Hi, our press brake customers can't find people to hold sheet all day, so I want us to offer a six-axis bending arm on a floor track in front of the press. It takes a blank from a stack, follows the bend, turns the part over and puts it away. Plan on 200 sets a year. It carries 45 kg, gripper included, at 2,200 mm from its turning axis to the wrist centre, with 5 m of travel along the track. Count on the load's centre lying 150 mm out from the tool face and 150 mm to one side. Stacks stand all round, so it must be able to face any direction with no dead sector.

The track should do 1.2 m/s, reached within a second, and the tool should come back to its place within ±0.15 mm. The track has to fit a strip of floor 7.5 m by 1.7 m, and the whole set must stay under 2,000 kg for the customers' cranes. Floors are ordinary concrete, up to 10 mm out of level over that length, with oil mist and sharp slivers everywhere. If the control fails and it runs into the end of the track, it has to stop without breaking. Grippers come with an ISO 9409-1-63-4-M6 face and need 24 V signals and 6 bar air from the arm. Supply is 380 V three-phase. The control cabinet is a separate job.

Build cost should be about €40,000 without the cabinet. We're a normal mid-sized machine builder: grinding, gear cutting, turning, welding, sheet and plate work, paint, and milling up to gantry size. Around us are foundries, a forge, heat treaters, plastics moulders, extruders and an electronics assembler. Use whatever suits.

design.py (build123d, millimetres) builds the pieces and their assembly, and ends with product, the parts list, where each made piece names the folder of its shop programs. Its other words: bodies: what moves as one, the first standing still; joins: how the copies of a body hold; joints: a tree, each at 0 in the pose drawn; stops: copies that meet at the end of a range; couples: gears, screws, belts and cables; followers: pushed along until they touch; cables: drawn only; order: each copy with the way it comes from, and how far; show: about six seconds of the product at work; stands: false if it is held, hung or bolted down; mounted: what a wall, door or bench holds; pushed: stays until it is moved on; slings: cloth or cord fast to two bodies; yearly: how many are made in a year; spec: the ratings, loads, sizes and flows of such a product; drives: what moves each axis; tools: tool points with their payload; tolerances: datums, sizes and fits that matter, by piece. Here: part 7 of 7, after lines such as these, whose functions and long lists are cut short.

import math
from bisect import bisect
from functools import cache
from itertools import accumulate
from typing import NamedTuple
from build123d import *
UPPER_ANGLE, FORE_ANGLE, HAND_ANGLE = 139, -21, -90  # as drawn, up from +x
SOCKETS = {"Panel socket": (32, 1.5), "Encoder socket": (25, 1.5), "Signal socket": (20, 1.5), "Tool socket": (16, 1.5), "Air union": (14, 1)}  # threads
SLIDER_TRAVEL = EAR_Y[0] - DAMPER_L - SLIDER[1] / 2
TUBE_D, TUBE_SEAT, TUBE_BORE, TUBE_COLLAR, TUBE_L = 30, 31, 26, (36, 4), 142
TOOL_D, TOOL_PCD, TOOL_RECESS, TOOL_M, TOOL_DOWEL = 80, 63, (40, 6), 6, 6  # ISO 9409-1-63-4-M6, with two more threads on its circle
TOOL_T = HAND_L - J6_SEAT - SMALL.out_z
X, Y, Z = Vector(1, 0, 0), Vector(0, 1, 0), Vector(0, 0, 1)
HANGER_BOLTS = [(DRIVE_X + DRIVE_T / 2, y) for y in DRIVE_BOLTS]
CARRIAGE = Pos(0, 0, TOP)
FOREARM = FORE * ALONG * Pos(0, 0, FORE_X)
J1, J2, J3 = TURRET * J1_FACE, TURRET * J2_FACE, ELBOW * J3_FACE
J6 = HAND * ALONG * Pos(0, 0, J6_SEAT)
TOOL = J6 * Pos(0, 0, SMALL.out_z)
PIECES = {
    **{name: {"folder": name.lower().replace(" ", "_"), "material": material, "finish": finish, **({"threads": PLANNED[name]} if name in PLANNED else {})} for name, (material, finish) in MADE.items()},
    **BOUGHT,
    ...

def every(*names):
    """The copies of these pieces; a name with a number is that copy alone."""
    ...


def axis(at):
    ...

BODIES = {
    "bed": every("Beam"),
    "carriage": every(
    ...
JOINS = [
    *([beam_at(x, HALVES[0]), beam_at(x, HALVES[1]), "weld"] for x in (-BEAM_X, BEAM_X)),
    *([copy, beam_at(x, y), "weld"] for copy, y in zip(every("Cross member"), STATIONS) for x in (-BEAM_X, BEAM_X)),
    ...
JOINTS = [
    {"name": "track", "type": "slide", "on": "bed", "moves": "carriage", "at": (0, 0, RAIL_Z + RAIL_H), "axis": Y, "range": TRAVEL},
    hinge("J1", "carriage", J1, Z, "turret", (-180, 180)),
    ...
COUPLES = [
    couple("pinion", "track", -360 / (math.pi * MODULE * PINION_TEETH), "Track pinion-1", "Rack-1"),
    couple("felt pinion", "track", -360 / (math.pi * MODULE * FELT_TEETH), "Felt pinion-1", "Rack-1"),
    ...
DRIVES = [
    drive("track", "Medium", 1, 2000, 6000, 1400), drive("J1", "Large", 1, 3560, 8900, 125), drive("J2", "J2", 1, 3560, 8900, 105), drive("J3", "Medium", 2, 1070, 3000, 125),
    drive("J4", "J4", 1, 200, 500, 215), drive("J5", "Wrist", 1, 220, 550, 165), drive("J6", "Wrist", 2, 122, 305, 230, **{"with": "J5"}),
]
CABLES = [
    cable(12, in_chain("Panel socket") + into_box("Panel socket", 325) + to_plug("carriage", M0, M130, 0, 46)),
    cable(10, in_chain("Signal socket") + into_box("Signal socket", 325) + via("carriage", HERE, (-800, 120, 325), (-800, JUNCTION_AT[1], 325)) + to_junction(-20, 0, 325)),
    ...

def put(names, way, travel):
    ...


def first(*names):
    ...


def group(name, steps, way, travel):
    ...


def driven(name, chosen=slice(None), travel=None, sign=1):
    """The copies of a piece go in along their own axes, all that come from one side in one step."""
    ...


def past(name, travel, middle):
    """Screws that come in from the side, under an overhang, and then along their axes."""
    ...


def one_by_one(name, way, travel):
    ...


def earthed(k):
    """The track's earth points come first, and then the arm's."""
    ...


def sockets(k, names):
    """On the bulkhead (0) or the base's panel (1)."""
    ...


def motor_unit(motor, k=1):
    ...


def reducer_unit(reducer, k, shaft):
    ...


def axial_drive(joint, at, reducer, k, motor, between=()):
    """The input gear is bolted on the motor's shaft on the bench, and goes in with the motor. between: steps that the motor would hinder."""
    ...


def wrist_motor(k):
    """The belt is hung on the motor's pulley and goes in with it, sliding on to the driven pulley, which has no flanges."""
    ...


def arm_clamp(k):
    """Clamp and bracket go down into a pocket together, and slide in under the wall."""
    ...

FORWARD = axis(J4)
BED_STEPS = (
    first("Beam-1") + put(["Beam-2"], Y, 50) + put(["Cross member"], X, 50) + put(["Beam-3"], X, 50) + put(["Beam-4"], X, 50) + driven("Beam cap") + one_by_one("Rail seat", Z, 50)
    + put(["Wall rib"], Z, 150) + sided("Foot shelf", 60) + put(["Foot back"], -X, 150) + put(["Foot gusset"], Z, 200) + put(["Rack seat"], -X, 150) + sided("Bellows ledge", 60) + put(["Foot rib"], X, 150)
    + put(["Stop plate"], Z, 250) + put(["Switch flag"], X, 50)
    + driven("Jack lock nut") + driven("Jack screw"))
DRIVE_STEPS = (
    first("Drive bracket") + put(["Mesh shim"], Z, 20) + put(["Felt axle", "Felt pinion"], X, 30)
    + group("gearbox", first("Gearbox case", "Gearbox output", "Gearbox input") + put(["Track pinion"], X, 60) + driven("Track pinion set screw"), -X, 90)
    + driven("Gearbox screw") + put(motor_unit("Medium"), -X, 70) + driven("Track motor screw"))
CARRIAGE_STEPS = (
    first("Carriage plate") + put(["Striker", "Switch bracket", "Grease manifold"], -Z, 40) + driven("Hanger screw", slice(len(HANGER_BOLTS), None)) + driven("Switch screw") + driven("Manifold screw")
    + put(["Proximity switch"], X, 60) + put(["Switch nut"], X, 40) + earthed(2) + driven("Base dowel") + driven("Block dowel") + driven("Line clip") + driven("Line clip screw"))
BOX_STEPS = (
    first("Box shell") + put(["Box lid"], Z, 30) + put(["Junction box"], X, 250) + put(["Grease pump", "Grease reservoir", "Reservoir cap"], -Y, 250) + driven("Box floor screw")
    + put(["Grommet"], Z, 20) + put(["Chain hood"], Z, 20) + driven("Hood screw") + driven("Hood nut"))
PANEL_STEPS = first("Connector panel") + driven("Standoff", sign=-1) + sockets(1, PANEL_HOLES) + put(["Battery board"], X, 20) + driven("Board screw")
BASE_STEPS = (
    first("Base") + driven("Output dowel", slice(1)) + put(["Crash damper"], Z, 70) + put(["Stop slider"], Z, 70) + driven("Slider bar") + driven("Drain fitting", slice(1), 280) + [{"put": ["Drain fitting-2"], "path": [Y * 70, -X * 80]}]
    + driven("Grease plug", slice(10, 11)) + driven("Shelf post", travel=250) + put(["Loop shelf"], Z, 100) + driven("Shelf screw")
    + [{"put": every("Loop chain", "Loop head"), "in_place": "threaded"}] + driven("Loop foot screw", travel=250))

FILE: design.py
LOOP_STEPS = group("base", BASE_STEPS, -Z, 150) + driven("J1 output screw", travel=200) + driven("Loop head screw", travel=160) + put(["Turret box"], Z, 100) + driven("Turret box screw", travel=100)
SHOULDER_STEPS = (
    first("Turret") + put(["Turret grommet", "Harness holder"], Z, 30) + earthed(7) + earthed(8) + axial_drive("J1", J1, "Large", 1, motor_unit("Large"), LOOP_STEPS))
UPPER_ARM_STEPS = (
    first("Upper arm") + driven("Output dowel", slice(1, 3)) + put(["Stop cap"], Y, 30) + driven("Stop cap screw") + driven("Grease plug", slice(11, 19)) + earthed(12) + arm_clamp(1) + arm_clamp(2) + driven("Clamp bracket screw"))
GEAR_CASE_STEPS = (
    first("Gear case") + put(["Cable tube"], -FORWARD, TUBE_L + 10)
    + group("J4 motor", first(*motor_unit("J4")) + put(["J4 pinion"], FORWARD, 50) + driven("J4 pinion set screw"), -FORWARD, 70) + driven("J4 motor screw")
    + group("J4 reducer", first(*reducer_unit("J4", 1, "J4 reducer input-1")) + put(["J4 gear"], -FORWARD, 20) + driven("J4 gear screw"), FORWARD, 130)
    + driven("J4 case screw") + group("J4 flange", first("J4 flange") + driven("Wrist dowel", slice(2, 3)) + driven("Clock dowel", slice(1)) + put(["Tube seal"], FORWARD, 20), FORWARD, 40)
    + driven("J4 output screw") + driven("Grease plug", slice(6, 8)))
ELBOW_STEPS = (
    first("Elbow housing") + earthed(9) + earthed(10) + axial_drive("J3", J3, "J3", 1, motor_unit("Medium", 2)) + driven("Gear case dowel")
    + group("gear case", GEAR_CASE_STEPS, FORWARD, 220) + driven("Gear case screw", travel=100)
    + driven("User socket") + driven("Air outlet")
    + group("elbow plate", first("Elbow plate") + driven("Elbow gland") + driven("Gland nut", slice(1, 2)), -Y, 30) + driven("Elbow plate screw"))
HAND_STEPS = (
    group("J6 reducer", first(*reducer_unit("Wrist", 1, "J6 reducer input-1")) + put(["Mitre gear-2"], -axis(J6), 40) + driven("Mitre set screw", slice(1, 2)), axis(J6), 110)
    + driven("J6 case screw") + group("tool flange", first("Tool flange") + driven("Wrist dowel", slice(1, 2)), axis(J6), 40) + driven("J6 output screw"))
JOURNAL_STEPS = (
    first("Cross shaft") + put(["Shaft bearing inner-1", "Shaft bearing outer-1"], Y, 100) + put(["Hand journal"], Y, 100) + put(["Shaft seal"], Y, 70) + put(["Shaft bearing inner-2", "Shaft bearing outer-2"], Y, 60)
    + put(["Circlip"], Y, 50) + driven("Key") + put(["Mitre gear-1"], -Y, 30) + driven("Mitre set screw", slice(0, 1)))
WRIST_STEPS = (
    first("Wrist housing") + earthed(11) + driven("Clock dowel", slice(1, 2), sign=-1) + group("hand", first("Hand") + driven("Wrist dowel", slice(1)), axis(J6), 160)
    + group("J5 reducer", first(*reducer_unit("J5", 1, "J5 reducer input-1")), -Y, 70)
    + driven("J5 case screw") + driven("J5 output screw", travel=160)
    + HAND_STEPS + group("journal", JOURNAL_STEPS, Y, 100) + driven("Journal screw", travel=60) + group("bearing cap", first("Bearing cap") + put(["Cheek bearing inner", "Cheek bearing outer"], -Y, 20), Y, 90)
    + driven("Cap screw") + driven("Grease plug", slice(8, 10)) + wrist_motor(1) + wrist_motor(2) + driven("Wrist cover", travel=50) + driven("Cover screw"))
# The wrist goes on the forearm on the bench, where a straight driver reaches the neck's screws through the holes in the open bell
FOREARM_STEPS = first("Forearm") + group("wrist", WRIST_STEPS, FORWARD, 30) + past("Neck screw", 35, FOREARM)
ORDER = (
    first("Floor plate") + driven("Floor anchor") + driven("Tie stud", travel=30) + group("bed", BED_STEPS, Z, 120) + driven("Tie nut", travel=60) + driven("Buffer", travel=50) + driven("Buffer nut")
    + one_by_one("Chain tray", Z, 120) + put(["Tray bulkhead"], -Y, 20) + sockets(0, SOCKETS)
    + put(["Tray foot"], -X, 40) + driven("Tray screw") + driven("Tray nut") + driven("Tray anchor") + put(["Rail"], Z, 40) + driven("Rail screw") + put(["Rack"], -X, 150) + driven("Rack screw")
    + put(["Runner block-1", "Runner block-3"], Y, 1400) + put(["Runner block-2", "Runner block-4"], Y, 800)
    + group("carriage", CARRIAGE_STEPS, Z, 160) + driven("Block screw") + group("track drive", DRIVE_STEPS, -X, 130) + driven("Hanger screw", slice(len(HANGER_BOLTS)))
    + driven("End stud") + driven("End plate", travel=80) + driven("End nut", travel=70) + driven("End lock nut", travel=60) + put(["End frame"], Z, 100) + driven("End frame screw")
    + earthed(0) + earthed(1) + earthed(3) + earthed(4) + earthed(5) + earthed(6) + driven("Earth lug", slice(-1, None)) + driven("Earth nut")
    + put(["Box arm"], -X, 130) + driven("Box arm screw") + group("side box", BOX_STEPS, -X, 400) + driven("Lid screw") + driven("Box post screw") + put(["Box cover"], Z, 20) + driven("Box cover screw")
    + [{"put": every("Drag chain", "Chain head"), "in_place": "threaded"}] + driven("Chain foot screw") + driven("Chain head screw")
    + put(["Tray cover"], Z, 30) + driven("Tray cover screw") + put(["Carriage frame"], Z, 100) + driven("Frame screw")
    + group("shoulder", SHOULDER_STEPS, Z, 40) + past("Base bolt", 70, CARRIAGE) + put(["Panel gasket"], -X, 20) + group("panel", PANEL_STEPS, -X, 50) + driven("Panel screw")
    + axial_drive("J2", J2, "Large", 2, motor_unit("J2"))
    + group("cable bracket", first("Cable bracket") + driven("Harness gland") + driven("Gland nut", slice(0, 1)), -Y, 100) + driven("Bracket screw") + driven("Bracket bolt")
    + group("upper arm", UPPER_ARM_STEPS, -Y, 60) + driven("J2 output screw", travel=160)
    + group("elbow", ELBOW_STEPS, Y, 60) + driven("J3 output screw", travel=130) + group("forearm", FOREARM_STEPS, FORWARD, 30) + driven("Forearm screw", travel=200)
    + put(["Hose guide"], Plane(FOREARM).x_dir, 30) + put(["Turret cover"], Z, 20) + driven("Turret cover screw") + put(["Rear bellows", "Front bellows"], Z, 100))


def pose(seconds, track, j1, upper, fore, hand=HAND_ANGLE, j4=0, j6=0):
    j2, j3 = upper - UPPER_ANGLE, fore - FORE_ANGLE - upper + UPPER_ANGLE
    return {"move": {"track": track, "J1": j1, "J2": j2, "J3": j3, "J4": j4, "J5": hand - HAND_ANGLE - j2 - j3, "J6": j6}, "seconds": seconds}


product = {
    "name": "Six-axis bending arm on a floor track",
    "yearly": 200,
    "pieces": PIECES,
    "bodies": BODIES,
    "joins": JOINS,
    "joints": JOINTS,
    "couples": COUPLES,
    "followers": [{"joint": "J1 stop", "between": ["Stop slider-1", "Turret-1"], "pushed": True}],
    "stops": [{"joint": "J1 stop", "at": way * SLIDER_TRAVEL, "between": ["Stop slider-1", f"Crash damper-{2 + way}"]} for way in (-1, 1)],
    "drives": DRIVES,
    "tools": [{"on": "Tool flange-1", "at": (TOOL * Pos(0, 0, TOOL_T)).position, "payload_kg": 45}],
    "slings": [[name, "bed", "carriage"] for name in ("Rear bellows-1", "Front bellows-1", "Drag chain-1")] + [["Loop chain-1", "carriage", "turret"]],
    "cables": CABLES,
    "order": ORDER,
    # The dowel holes of base and carriage are reamed through both at a trial fit, and the two are marked as a pair
    "tolerances": {"together": [["Carriage plate", "Base"]]},
    "show": [pose(1.5, -900, -50, 40, -52), pose(1.3, -300, 0, 80, -45, j6=90), pose(0.9, -300, 0, 68, -22, -35, j6=90), pose(1.2, -150, 25, 105, -15, -60, 180, -180), pose(1.3, 0, 0, UPPER_ANGLE, FORE_ANGLE)],
    "stands": False,
    "mounted": every("Floor plate", "Floor anchor", "Tray foot", "Tray anchor"),
    "spec": {"grams": 1_600_000, "volts": 380, "mates": [["Tool flange-1", f"PCD {TOOL_PCD}"]], "loads": [{"on": "Tool flange-1", "newtons": 450, "way": -Z}]},
}
